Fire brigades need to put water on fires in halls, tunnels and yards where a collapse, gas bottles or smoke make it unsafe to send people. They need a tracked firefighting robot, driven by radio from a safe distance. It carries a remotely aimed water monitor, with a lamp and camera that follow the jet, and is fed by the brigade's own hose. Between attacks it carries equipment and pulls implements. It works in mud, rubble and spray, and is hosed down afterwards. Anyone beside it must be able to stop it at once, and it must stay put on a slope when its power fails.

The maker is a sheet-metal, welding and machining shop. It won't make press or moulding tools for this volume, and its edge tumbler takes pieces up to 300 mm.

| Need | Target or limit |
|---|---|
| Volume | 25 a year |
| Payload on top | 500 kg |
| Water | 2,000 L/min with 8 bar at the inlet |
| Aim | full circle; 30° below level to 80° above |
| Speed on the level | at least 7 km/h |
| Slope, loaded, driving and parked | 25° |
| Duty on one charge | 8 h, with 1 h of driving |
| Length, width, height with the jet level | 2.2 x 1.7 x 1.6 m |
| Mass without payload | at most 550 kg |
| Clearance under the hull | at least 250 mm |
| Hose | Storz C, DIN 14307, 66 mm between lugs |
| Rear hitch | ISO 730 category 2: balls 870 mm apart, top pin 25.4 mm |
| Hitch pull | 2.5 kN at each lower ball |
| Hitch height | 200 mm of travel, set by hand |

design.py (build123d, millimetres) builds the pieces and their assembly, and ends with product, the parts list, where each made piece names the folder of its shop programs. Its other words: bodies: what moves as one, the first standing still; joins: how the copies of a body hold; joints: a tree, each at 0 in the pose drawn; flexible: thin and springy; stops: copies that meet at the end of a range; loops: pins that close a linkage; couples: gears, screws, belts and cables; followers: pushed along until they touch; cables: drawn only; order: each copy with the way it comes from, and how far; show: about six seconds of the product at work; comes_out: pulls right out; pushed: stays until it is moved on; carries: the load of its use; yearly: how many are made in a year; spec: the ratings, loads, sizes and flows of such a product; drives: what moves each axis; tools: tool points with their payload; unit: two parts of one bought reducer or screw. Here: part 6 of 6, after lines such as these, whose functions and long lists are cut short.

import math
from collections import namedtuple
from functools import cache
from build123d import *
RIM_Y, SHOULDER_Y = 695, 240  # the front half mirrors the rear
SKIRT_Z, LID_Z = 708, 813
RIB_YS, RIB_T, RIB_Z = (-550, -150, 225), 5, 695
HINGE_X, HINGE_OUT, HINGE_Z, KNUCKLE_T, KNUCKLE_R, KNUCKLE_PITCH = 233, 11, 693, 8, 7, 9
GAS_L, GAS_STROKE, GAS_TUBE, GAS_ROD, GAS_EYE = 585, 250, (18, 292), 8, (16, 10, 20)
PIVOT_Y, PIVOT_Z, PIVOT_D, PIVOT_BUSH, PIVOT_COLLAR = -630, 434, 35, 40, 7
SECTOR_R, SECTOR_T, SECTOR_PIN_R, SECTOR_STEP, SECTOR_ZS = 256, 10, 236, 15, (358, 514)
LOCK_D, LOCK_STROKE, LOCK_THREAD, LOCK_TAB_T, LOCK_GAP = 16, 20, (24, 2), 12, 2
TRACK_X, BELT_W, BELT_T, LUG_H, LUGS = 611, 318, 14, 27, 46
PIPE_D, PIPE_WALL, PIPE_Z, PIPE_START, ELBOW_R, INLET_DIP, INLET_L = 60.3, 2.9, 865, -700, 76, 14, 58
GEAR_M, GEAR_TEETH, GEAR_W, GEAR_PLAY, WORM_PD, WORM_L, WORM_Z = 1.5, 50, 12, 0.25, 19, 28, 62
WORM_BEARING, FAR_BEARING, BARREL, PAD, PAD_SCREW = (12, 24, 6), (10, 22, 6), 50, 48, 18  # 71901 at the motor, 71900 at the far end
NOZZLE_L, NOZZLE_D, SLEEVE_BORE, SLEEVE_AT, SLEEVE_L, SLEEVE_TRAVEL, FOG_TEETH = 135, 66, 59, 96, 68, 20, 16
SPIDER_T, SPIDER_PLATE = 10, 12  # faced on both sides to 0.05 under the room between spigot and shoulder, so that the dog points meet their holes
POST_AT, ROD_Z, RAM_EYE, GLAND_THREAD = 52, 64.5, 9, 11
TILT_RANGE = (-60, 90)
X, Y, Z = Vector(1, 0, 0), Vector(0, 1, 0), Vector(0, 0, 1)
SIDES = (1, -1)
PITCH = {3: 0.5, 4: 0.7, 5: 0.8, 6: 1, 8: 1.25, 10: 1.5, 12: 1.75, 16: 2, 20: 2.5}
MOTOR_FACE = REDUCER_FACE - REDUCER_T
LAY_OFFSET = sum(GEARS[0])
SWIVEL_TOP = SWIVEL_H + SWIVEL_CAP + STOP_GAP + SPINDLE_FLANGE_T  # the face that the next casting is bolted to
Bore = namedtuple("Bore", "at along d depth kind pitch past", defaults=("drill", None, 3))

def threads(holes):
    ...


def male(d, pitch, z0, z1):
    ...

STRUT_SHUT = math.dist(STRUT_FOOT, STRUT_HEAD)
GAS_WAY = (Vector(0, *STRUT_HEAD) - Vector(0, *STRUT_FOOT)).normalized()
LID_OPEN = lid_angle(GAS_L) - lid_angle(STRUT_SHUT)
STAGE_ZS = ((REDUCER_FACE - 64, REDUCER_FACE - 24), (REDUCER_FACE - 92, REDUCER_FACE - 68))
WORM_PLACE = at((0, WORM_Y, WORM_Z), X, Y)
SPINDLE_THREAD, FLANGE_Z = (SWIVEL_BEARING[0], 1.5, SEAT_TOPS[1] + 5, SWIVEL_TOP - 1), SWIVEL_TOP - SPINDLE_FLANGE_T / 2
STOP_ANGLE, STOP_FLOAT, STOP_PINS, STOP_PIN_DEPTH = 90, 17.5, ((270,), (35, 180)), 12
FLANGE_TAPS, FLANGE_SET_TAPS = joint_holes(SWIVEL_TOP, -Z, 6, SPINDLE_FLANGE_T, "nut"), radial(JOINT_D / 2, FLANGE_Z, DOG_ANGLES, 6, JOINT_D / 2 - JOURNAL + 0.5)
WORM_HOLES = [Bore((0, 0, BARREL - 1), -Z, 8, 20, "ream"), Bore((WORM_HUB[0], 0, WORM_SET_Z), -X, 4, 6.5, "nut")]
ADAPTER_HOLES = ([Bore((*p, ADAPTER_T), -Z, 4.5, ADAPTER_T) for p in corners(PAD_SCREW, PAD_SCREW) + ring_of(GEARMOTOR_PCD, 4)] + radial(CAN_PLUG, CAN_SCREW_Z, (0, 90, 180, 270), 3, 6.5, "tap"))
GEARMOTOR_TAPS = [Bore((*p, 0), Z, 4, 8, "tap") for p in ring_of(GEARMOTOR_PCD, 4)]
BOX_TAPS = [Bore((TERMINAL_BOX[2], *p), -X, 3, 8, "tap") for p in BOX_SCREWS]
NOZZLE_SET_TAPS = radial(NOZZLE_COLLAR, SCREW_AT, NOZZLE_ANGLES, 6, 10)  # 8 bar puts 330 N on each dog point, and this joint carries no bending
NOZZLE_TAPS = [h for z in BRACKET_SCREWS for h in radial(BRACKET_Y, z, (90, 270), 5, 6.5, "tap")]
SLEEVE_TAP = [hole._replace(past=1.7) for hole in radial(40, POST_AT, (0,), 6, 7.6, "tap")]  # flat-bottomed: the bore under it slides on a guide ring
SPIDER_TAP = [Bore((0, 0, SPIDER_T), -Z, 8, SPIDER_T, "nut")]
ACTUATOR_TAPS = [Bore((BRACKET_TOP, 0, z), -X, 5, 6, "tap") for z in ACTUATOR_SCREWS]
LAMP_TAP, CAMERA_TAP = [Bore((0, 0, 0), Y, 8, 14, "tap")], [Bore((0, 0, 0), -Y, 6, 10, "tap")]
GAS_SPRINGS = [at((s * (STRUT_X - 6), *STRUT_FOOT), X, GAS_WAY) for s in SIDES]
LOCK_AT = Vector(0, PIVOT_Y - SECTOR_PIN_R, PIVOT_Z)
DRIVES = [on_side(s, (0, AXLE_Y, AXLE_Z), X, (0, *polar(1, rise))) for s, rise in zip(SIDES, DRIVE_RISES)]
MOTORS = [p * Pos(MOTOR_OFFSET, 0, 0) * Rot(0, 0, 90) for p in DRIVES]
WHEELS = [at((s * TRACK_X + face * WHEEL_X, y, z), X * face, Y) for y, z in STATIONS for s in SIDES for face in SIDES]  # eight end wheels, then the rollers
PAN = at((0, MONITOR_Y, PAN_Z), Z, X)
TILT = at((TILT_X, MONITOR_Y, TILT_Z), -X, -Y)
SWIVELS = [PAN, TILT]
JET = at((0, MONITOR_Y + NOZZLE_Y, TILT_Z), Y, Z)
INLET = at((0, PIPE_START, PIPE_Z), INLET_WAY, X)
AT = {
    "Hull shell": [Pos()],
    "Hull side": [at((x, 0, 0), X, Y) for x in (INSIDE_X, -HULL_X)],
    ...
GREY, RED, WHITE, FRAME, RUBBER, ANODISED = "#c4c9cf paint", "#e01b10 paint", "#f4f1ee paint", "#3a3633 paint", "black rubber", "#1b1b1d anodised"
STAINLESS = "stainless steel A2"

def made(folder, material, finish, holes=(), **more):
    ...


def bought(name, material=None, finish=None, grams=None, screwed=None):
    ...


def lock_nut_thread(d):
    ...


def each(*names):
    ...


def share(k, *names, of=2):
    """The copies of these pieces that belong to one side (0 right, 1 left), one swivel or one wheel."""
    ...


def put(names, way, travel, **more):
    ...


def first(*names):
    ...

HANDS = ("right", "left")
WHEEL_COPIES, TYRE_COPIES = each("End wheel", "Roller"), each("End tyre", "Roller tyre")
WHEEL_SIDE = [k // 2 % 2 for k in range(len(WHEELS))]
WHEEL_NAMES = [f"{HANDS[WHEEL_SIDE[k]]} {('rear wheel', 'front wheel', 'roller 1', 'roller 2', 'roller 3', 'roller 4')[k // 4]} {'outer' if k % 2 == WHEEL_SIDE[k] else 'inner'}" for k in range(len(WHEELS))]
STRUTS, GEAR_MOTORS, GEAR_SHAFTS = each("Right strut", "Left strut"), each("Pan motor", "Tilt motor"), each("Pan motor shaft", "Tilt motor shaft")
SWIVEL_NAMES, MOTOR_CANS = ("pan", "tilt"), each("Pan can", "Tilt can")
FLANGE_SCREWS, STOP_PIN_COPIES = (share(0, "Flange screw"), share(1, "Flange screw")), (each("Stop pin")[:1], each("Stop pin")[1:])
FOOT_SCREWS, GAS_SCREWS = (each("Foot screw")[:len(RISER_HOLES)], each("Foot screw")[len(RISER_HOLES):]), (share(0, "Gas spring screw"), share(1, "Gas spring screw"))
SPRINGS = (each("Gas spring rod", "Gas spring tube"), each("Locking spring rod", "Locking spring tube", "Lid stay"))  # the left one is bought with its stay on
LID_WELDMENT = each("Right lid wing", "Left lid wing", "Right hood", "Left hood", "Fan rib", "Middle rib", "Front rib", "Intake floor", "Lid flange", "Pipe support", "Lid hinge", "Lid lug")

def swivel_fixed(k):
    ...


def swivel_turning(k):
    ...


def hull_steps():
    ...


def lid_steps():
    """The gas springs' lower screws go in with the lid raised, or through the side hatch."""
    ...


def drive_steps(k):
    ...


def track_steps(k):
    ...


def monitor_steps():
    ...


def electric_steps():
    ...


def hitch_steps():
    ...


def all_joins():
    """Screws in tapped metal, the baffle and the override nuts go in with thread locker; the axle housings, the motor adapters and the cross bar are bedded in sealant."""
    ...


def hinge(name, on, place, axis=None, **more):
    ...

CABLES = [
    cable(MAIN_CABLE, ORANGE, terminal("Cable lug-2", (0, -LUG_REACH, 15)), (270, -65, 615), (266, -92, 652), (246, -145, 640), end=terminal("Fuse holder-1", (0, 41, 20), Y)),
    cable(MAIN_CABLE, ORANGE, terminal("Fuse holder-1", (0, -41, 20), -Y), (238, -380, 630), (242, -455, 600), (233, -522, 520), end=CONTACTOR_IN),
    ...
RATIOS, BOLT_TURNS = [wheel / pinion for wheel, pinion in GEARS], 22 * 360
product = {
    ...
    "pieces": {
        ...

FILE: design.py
        "Swivel cap": made("swivel_cap", "aluminium 6061-T6", WHITE),
        "Cap screw": bought("ISO4762 M5x14", STAINLESS, "stainless steel"),
        "Swivel seal": bought("ORING 54x2.5", "rubber EPDM"),
        "Spindle seal": bought("ORING 60x2.5", "rubber NBR"),
        "Grease nipple": bought("grease nipple M6, DIN 71412 A, straight", "zinc steel", "zinc steel", 3.1, [male(6, 1, 0, -5.5)]),
        "Stop ring": made("stop_ring", "stainless steel 304", WHITE),
        "Spindle flange": made("spindle_flange", "stainless steel 304", WHITE, FLANGE_TAPS + FLANGE_SET_TAPS + [Bore((0, 0, SWIVEL_TOP), -Z, SPINDLE_THREAD[0], SWIVEL_TOP - SPINDLE_THREAD[2] - 2, "nut", SPINDLE_THREAD[1])]),
        "Stop pin": bought("ISO2338 8x20", STAINLESS, "stainless steel"),
        "Foot screw": bought("ISO4762 M6x25", STAINLESS, "stainless steel"),
        "Flange screw": bought("ISO4762 M6x20", STAINLESS, "stainless steel"),
        "Socket set screw": bought("dog point set screw ISO 4028 M6 x 12", STAINLESS, "stainless steel", 1.8, [male(6, 1, 0, -8.5)]),
        "Worm": made("worm", "stainless steel 420", "stainless steel", threads=threads(WORM_HOLES) + [male(8, 1.25, -BARREL - 3.5, -BARREL - 10)]),
        "Worm bearing outer": bought("sealed stainless angular contact ball bearing 71901 AC, 12 x 24 x 6", "stainless steel 440C", "stainless steel", 7),
        "Worm bearing inner": bought("sealed stainless angular contact ball bearing 71901 AC, 12 x 24 x 6", "stainless steel 440C", "stainless steel", 3),
        "Far bearing outer": bought("sealed stainless angular contact ball bearing 71900 AC, 10 x 22 x 6", "stainless steel 440C", "stainless steel", 6),
        "Far bearing inner": bought("sealed stainless angular contact ball bearing 71900 AC, 10 x 22 x 6", "stainless steel 440C", "stainless steel", 3),
        "Worm shim": bought("shim ring DIN 988 17 x 24, 0.5 nominal, picked to suit", STAINLESS, "stainless steel", 0.9),
        "Worm set screw": bought("ISO4026 M4x6", STAINLESS, "stainless steel"),
        "Override nut": {"bought": "DIN1587 M8", "finish": "brass"},
        "Motor adapter": made("motor_adapter", "aluminium 6061-T6", WHITE, ADAPTER_HOLES),
        "Worm seal": bought("shaft seal DIN 3760 A 8 x 20 x 5", "rubber NBR", RUBBER, 3),
        "Pan motor": bought("short planetary gear motor 42 x 98, shaft 8 x 32, 24 V 2.8 A, 230 rpm, 1.4 N m, absolute multiturn encoder", "steel", "steel", 560, threads(GEARMOTOR_TAPS)),
        "Pan motor shaft": bought("short planetary gear motor 42 x 98, shaft 8 x 32, 24 V 2.8 A, 230 rpm, 1.4 N m, absolute multiturn encoder", "steel", "steel", 16),
        "Tilt motor": bought("short planetary gear motor 42 x 98, shaft 8 x 32, 24 V 2.8 A, 110 rpm, 2.7 N m, absolute multiturn encoder", "steel", "steel", 600, threads(GEARMOTOR_TAPS)),
        "Tilt motor shaft": bought("short planetary gear motor 42 x 98, shaft 8 x 32, 24 V 2.8 A, 110 rpm, 2.7 N m, absolute multiturn encoder", "steel", "steel", 16),
        "Gear motor screw": bought("ISO4762 M4x16", STAINLESS, "stainless steel"),
        "Adapter screw": bought("ISO4762 M4x20", STAINLESS, "stainless steel"),
        "Can seal": bought("ORING 59x2.5"),
        "Pan can": made("pan_can", "aluminium A356", WHITE, BOX_TAPS),
        "Tilt can": made("tilt_can", "aluminium A356", WHITE, BOX_TAPS),
        "Cable clip": bought("P-clip 8 mm, band 9 wide, M3", STAINLESS, "stainless steel", 3),
        "Can screw": bought("ISO7380 M3x8", STAINLESS, "stainless steel"),
        "Can gland": bought("brass cable gland M16 x 1.5, long thread, cable 5 to 9 mm, IP68", "brass", "nickel-plated", 22, [male(16, 1.5, 0, -GLAND_THREAD)]),
        "Can gland nut": bought("hex lock nut M16 x 1.5", "brass", "nickel-plated", 3, lock_nut_thread(16)),
        "Box gasket": made("box_gasket", "rubber EPDM", RUBBER),
        "Box lid": made("box_lid", "aluminium 5052-H32", WHITE),
        "Box screw": bought("ISO4762 M3x16", STAINLESS, "stainless steel"),
        "Monitor loop": made("monitor_loop", "aluminium A356", WHITE),
        "Outlet bend": made("outlet_bend", "aluminium A356", WHITE),
        "Nozzle seal": bought("ORING 50x2.5", "rubber EPDM"),
        "Nozzle body": made("nozzle_body", "aluminium 6061-T6", ANODISED, NOZZLE_SET_TAPS + NOZZLE_TAPS),
        "Nozzle set screw": bought("dog point set screw ISO 4028 M6 x 12", STAINLESS, "stainless steel", 1.8, [male(6, 1, 0, -8.5)]),
        "Nozzle spider": made("nozzle_spider", "stainless steel 304", "stainless steel", SPIDER_TAP),
        "Baffle": made("baffle", "stainless steel 303", "stainless steel", threads=[male(8, 1.25, -2.5, -SPIDER_T)]),
        "Sleeve seal": bought("ORING 55x2.5", "rubber EPDM"),
        "Guide ring": {**bought("PTFE guide tape 4 x 1.5, 178 long", "PTFE", "light grey plastic", 2.4), "flexible": True},
        "Nozzle sleeve": made("nozzle_sleeve", "aluminium 6061-T6", ANODISED, SLEEVE_TAP),
        "Sleeve post": bought("aluminium round spacer M6 x 20, plain, outside 12", "aluminium", ANODISED, 4),
        "Post screw": bought("ISO4762 M6x35", STAINLESS, "stainless steel"),
        "Lamp bracket": made("lamp_bracket", "stainless steel 304", WHITE),
        "Camera bracket": made("camera_bracket", "stainless steel 304", WHITE),
        "Bracket screw": bought("ISO7380 M5x8", STAINLESS, "stainless steel"),
        "Actuator case": bought("electric linear actuator 24 V 0.8 A, 400 N, 6 mm/s, stroke 20, with end switches", "aluminium", "black plastic", 380, threads(ACTUATOR_TAPS)),
        "Actuator rod": bought("electric linear actuator 24 V 0.8 A, 400 N, 6 mm/s, stroke 20, with end switches", "stainless steel 304", "steel", 70),
        "Lamp": bought("LED work lamp 24 V 18 W, 80 mm, IP67", "aluminium", "black paint", 380, threads(LAMP_TAP)),
        "Lamp bolt": bought("ISO4017 M8x16", STAINLESS, "stainless steel"),
        "Camera": bought("day and night camera 24 V 3 W, IP67", "aluminium", "black paint", 190, threads(CAMERA_TAP)),
        "Camera bolt": bought("ISO4017 M6x12", STAINLESS, "stainless steel"),
    },
    "bodies": {
        "frame": ["Hull shell-1"],
        "lid": ["Lid-1"] + LID_WELDMENT + GAS_SCREWS[1] + swivel_fixed(0)
               + each("Fan gutter", "Strut lug", "Handle", "Handle screw", "Pod gasket", "Hatch gasket", "Charging gasket", "Control pod", "Side hatch", "Charging pod", "Cover spacer", "Lid screw", "Lid nut", "Stop button body", "Stop button head", "Stop button nut",
                      "Pod gland", "Pod gland nut", "Aerial grommet", "Charging socket", "Socket nut", "Fan filter", "Fan", "Fan screw", "Feed pipe", "Inlet nipple", "Storz coupling", "Storz seal", "Inlet gasket", "Weld elbow", "Riser", "Pipe ear", "Ear screw", "Ear nut", "Cable clip"),
        **{f"{hand} lid bolt": share(k, "Lid bolt", "Lid washer") for k, hand in enumerate(HANDS)},
        **{f"{hand} spring {part}": names for hand, (inner, outer, *stay) in zip(HANDS, SPRINGS) for part, names in (("rod", [inner, *stay]), ("tube", [outer]))},
        **{f"{hand} track": share(k, "Axle", "Taper cone", "Ring nut", "Key", "Sprocket hub", "Sprocket", "Sprocket washer", "Sprocket screw", "Frame cone", "Axle spacer", "Axle washer", "Axle bolt", "Reducer output") for k, hand in enumerate(HANDS)},
        **{f"{hand} layshaft": share(k, "Reducer layshaft") for k, hand in enumerate(HANDS)},
        **{f"{hand} motor": share(k, "Reducer input", "Motor rotor", "Brake disc") for k, hand in enumerate(HANDS)},
        **{name: [WHEEL_COPIES[n], TYRE_COPIES[n]] + share(n, "Wheel bearing outer", "Wheel cap", of=len(WHEELS)) for n, name in enumerate(WHEEL_NAMES)},
        "hitch": each("Hitch arm", "Pivot bush", "Keeper", "Keeper screw", "Hook", "Crossbar", "Crossbar end", "Crossbar screw", "Lock tab", "Stop finger", "Plunger body"),
        "lock pin": each("Lock pin"),
        "pan": swivel_turning(0) + each("Monitor loop") + swivel_fixed(1),
        "tilt": swivel_turning(1) + each("Outlet bend", "Nozzle seal", "Nozzle body", "Nozzle set screw", "Nozzle spider", "Baffle", "Sleeve seal", "Guide ring", "Lamp bracket", "Camera bracket", "Bracket screw", "Actuator case", "Lamp", "Lamp bolt", "Camera", "Camera bolt"),
        **{f"{name} worm": share(k, "Worm", "Worm bearing inner", "Far bearing inner", "Worm set screw", "Override nut") + [GEAR_SHAFTS[k]] for k, name in enumerate(SWIVEL_NAMES)},
        **{f"{name} stop ring": share(k, "Stop ring") for k, name in enumerate(SWIVEL_NAMES)},
        "sleeve": each("Nozzle sleeve", "Sleeve post", "Post screw", "Actuator rod"),
    },
    "joins": all_joins(),
    "joints": [
        *[hinge(f"{hand} track", "frame", p * Pos(0, 0, TRACK_X), -X) for hand, p in zip(HANDS, DRIVES)],
        *[hinge(f"{hand} layshaft", "frame", p * Pos(LAY_OFFSET, 0, STAGE_ZS[0][0]), -X) for hand, p in zip(HANDS, DRIVES)],
        *[hinge(f"{hand} motor", "frame", p * Pos(0, 0, MOTOR_FACE), -X) for hand, p in zip(HANDS, MOTORS)],
        *[hinge(name, "frame", p, -X) for name, p in zip(WHEEL_NAMES, WHEELS)],
        hinge("hitch", "frame", Pos(0, PIVOT_Y, PIVOT_Z), -X, range=[-SECTOR_STEP, SECTOR_STEP], after={"lock pin": LOCK_STROKE}, holds_by=["Lock pin-1", "Sector-1"]),
        {"name": "lock pin", "type": "slide", "on": "hitch", "moves": "lock pin", "at": LOCK_AT, "axis": X, "range": [0, LOCK_STROKE]},
        *[{"name": f"{hand} lid bolt", "type": "screw", "on": "frame", "moves": f"{hand} lid bolt", "at": p.position, "axis": Z, "pitch": PITCH[8], "range": [0, BOLT_TURNS], "comes_out": True} for hand, p in zip(HANDS, AT["Lid bolt"])],
        hinge("lid", "frame", Pos(0, -RIM_Y - HINGE_OUT, HINGE_Z), X, range=[0, LID_OPEN], after={f"{hand} lid bolt": BOLT_TURNS for hand in HANDS}, holds_by=each("Gas spring tube", "Gas spring rod")),
        *[hinge(f"{hand} spring rod", "frame", p, X) for hand, p in zip(HANDS, GAS_SPRINGS)],
        *[{"name": f"{hand} spring tube", "type": "slide", "on": f"{hand} spring rod", "moves": f"{hand} spring tube", "at": p.position, "axis": GAS_WAY, "range": [GAS_L - GAS_STROKE - STRUT_SHUT, GAS_L - STRUT_SHUT]} for hand, p in zip(HANDS, GAS_SPRINGS)],
        hinge("pan", "lid", PAN, range=[-180, 180]),  # its stops lie 5 degrees beyond
        hinge("tilt", "pan", TILT, X, range=list(TILT_RANGE)),  # KEEP_OUT narrows this over the pan drive and to the rear
        *[hinge(f"{name} stop ring", on, p, range=[-STOP_FLOAT, STOP_FLOAT]) for name, on, p in zip(SWIVEL_NAMES, ("lid", "pan"), SWIVELS)],
        hinge("pan worm", "lid", PAN * WORM_PLACE),
        hinge("tilt worm", "pan", TILT * WORM_PLACE),
        {"name": "sleeve", "type": "slide", "on": "tilt", "moves": "sleeve", "at": JET.position, "axis": Y, "range": [-SLEEVE_TRAVEL, 0]},
    ],
    "stops": [{"joint": "sleeve", "at": -SLEEVE_TRAVEL, "between": ["Nozzle sleeve-1", "Nozzle body-1"]}, {"joint": "sleeve", "at": 0, "between": ["Actuator rod-1", "Actuator case-1"]},
              *[{"joint": "lock pin", "at": end, "between": ["Lock pin-1", "Plunger body-1"]} for end in (0, LOCK_STROKE)],
              *[{"joint": "hitch", "at": way * SECTOR_STEP, "between": ["Stop finger-1", screw]} for way, screw in zip(SIDES, each("Sector stop"))],
              {"joint": "lid", "at": 0, "between": ["Lid lug-1", "Hull lug-1"]}, {"joint": "lid", "at": LID_OPEN, "between": each("Gas spring tube", "Gas spring rod")},
              *[{"joint": f"{name} stop ring", "at": way * STOP_FLOAT, "between": [f"Stop ring-{k + 1}", share(k, "Cap screw")[n]]} for k, name in enumerate(SWIVEL_NAMES) for way, n in ((-1, 1), (1, 2))]],
    "loops": [{"between": [f"{hand} spring tube", "lid"], "at": p.position + GAS_WAY * STRUT_SHUT, "axis": X} for hand, p in zip(HANDS, GAS_SPRINGS)],
    "followers": [{"joint": f"{name} stop ring", "between": share(k, "Stop ring") + STOP_PIN_COPIES[k], "pushed": True} for k, name in enumerate(SWIVEL_NAMES)],
    "couples": [
        *[{"follows": f"{hand} layshaft", "drive": f"{hand} track", "ratio": -RATIOS[0], "between": share(k, "Reducer layshaft", "Reducer output"), "unit": True} for k, hand in enumerate(HANDS)],
        *[{"follows": f"{hand} motor", "drive": f"{hand} layshaft", "ratio": -RATIOS[1], "between": share(k, "Reducer input", "Reducer layshaft"), "unit": True} for k, hand in enumerate(HANDS)],
        *[{"follows": name, "drive": f"{HANDS[k]} track", "between": [tyre, f"Sprocket-{k + 1}"], "belt": f"Belt-{k + 1}"} for name, tyre, k in zip(WHEEL_NAMES, TYRE_COPIES, WHEEL_SIDE)],
        *[{"follows": f"{name} worm", "drive": name, "ratio": -way * GEAR_TEETH, "between": share(k, "Worm", "Worm wheel")} for k, (name, way) in enumerate(zip(SWIVEL_NAMES, SIDES))],
    ],
    "drives": [
        *[{"joint": f"{hand} track", "by": share(k, "Motor case", "Motor rotor"), "rated": 580, "peak": 1550, "speed": 730, "brake": True} for k, hand in enumerate(HANDS)],
        # The worms pass on 42%, and the board limits their motors to 2.9 A. These three have no brake: worms and screw lock themselves
        {"joint": "pan", "by": ["Pan motor-1", "Pan motor shaft-1"], "rated": 28, "peak": 29, "speed": 24, "brake": True},
        {"joint": "tilt", "by": ["Tilt motor-1", "Tilt motor shaft-1"], "rated": 54, "peak": 56, "speed": 10, "brake": True},
        {"joint": "sleeve", "by": ["Actuator case-1", "Actuator rod-1"], "rated": 400, "peak": 500, "speed": 6, "brake": True},
    ],
    "tools": [{"on": "Lid-1", "at": [0, RIB_YS[1], LID_Z], "payload_kg": 500}, {"on": "Nozzle sleeve-1", "at": (JET * Pos(0, 0, SLEEVE_AT + SLEEVE_L)).position, "payload_kg": 1}],  # the nozzle carries only the water in it
    "cables": CABLES,
    "order": (hull_steps() + first("@hull") + drive_steps(0) + drive_steps(1) + electric_steps() + hitch_steps() + track_steps(0) + track_steps(1)
              + put("Lid gasket-1", Z, 30) + lid_steps() + monitor_steps()),
    "show": [
        {"move": {"right track": 360, "left track": 360}, "seconds": 1.5},
        {"move": {"right track": 480, "left track": 240, "pan": -50, "tilt": 40}, "seconds": 1.5},
        {"light": True, "seconds": 0.3},
        {"move": {"pan": 50, "tilt": 55, "sleeve": -SLEEVE_TRAVEL}, "seconds": 2},
        {"move": {"pan": 0, "tilt": 0, "sleeve": 0}, "seconds": 1.2},
    ],
    "carries": [{"on": ["Lid-1"], "newtons": 4900}],
    "spec": {
        "grams": 400000,
        "volts": 102,
        "mates": [["Inlet nipple-1", "G2"]],
        "flows": [{"of": "water", "bar": 8, "in": (INLET * Pos(0, 0, INLET_L)).position, "out": (JET * Pos(24, 0, SLEEVE_AT + SLEEVE_L - 10)).position, "bore": 5}],
        "loads": [{"on": "Outlet bend-1", "newtons": 1300, "way": [0, -1, 0]}, {"on": "Baffle-1", "newtons": 1100, "way": [0, 1, 0]}, {"in": "Feed pipe-1", "bar": 8}, *[{"on": hook, "newtons": 2500, "way": [0, -1, 0]} for hook in each("Hook")]],
    },
}
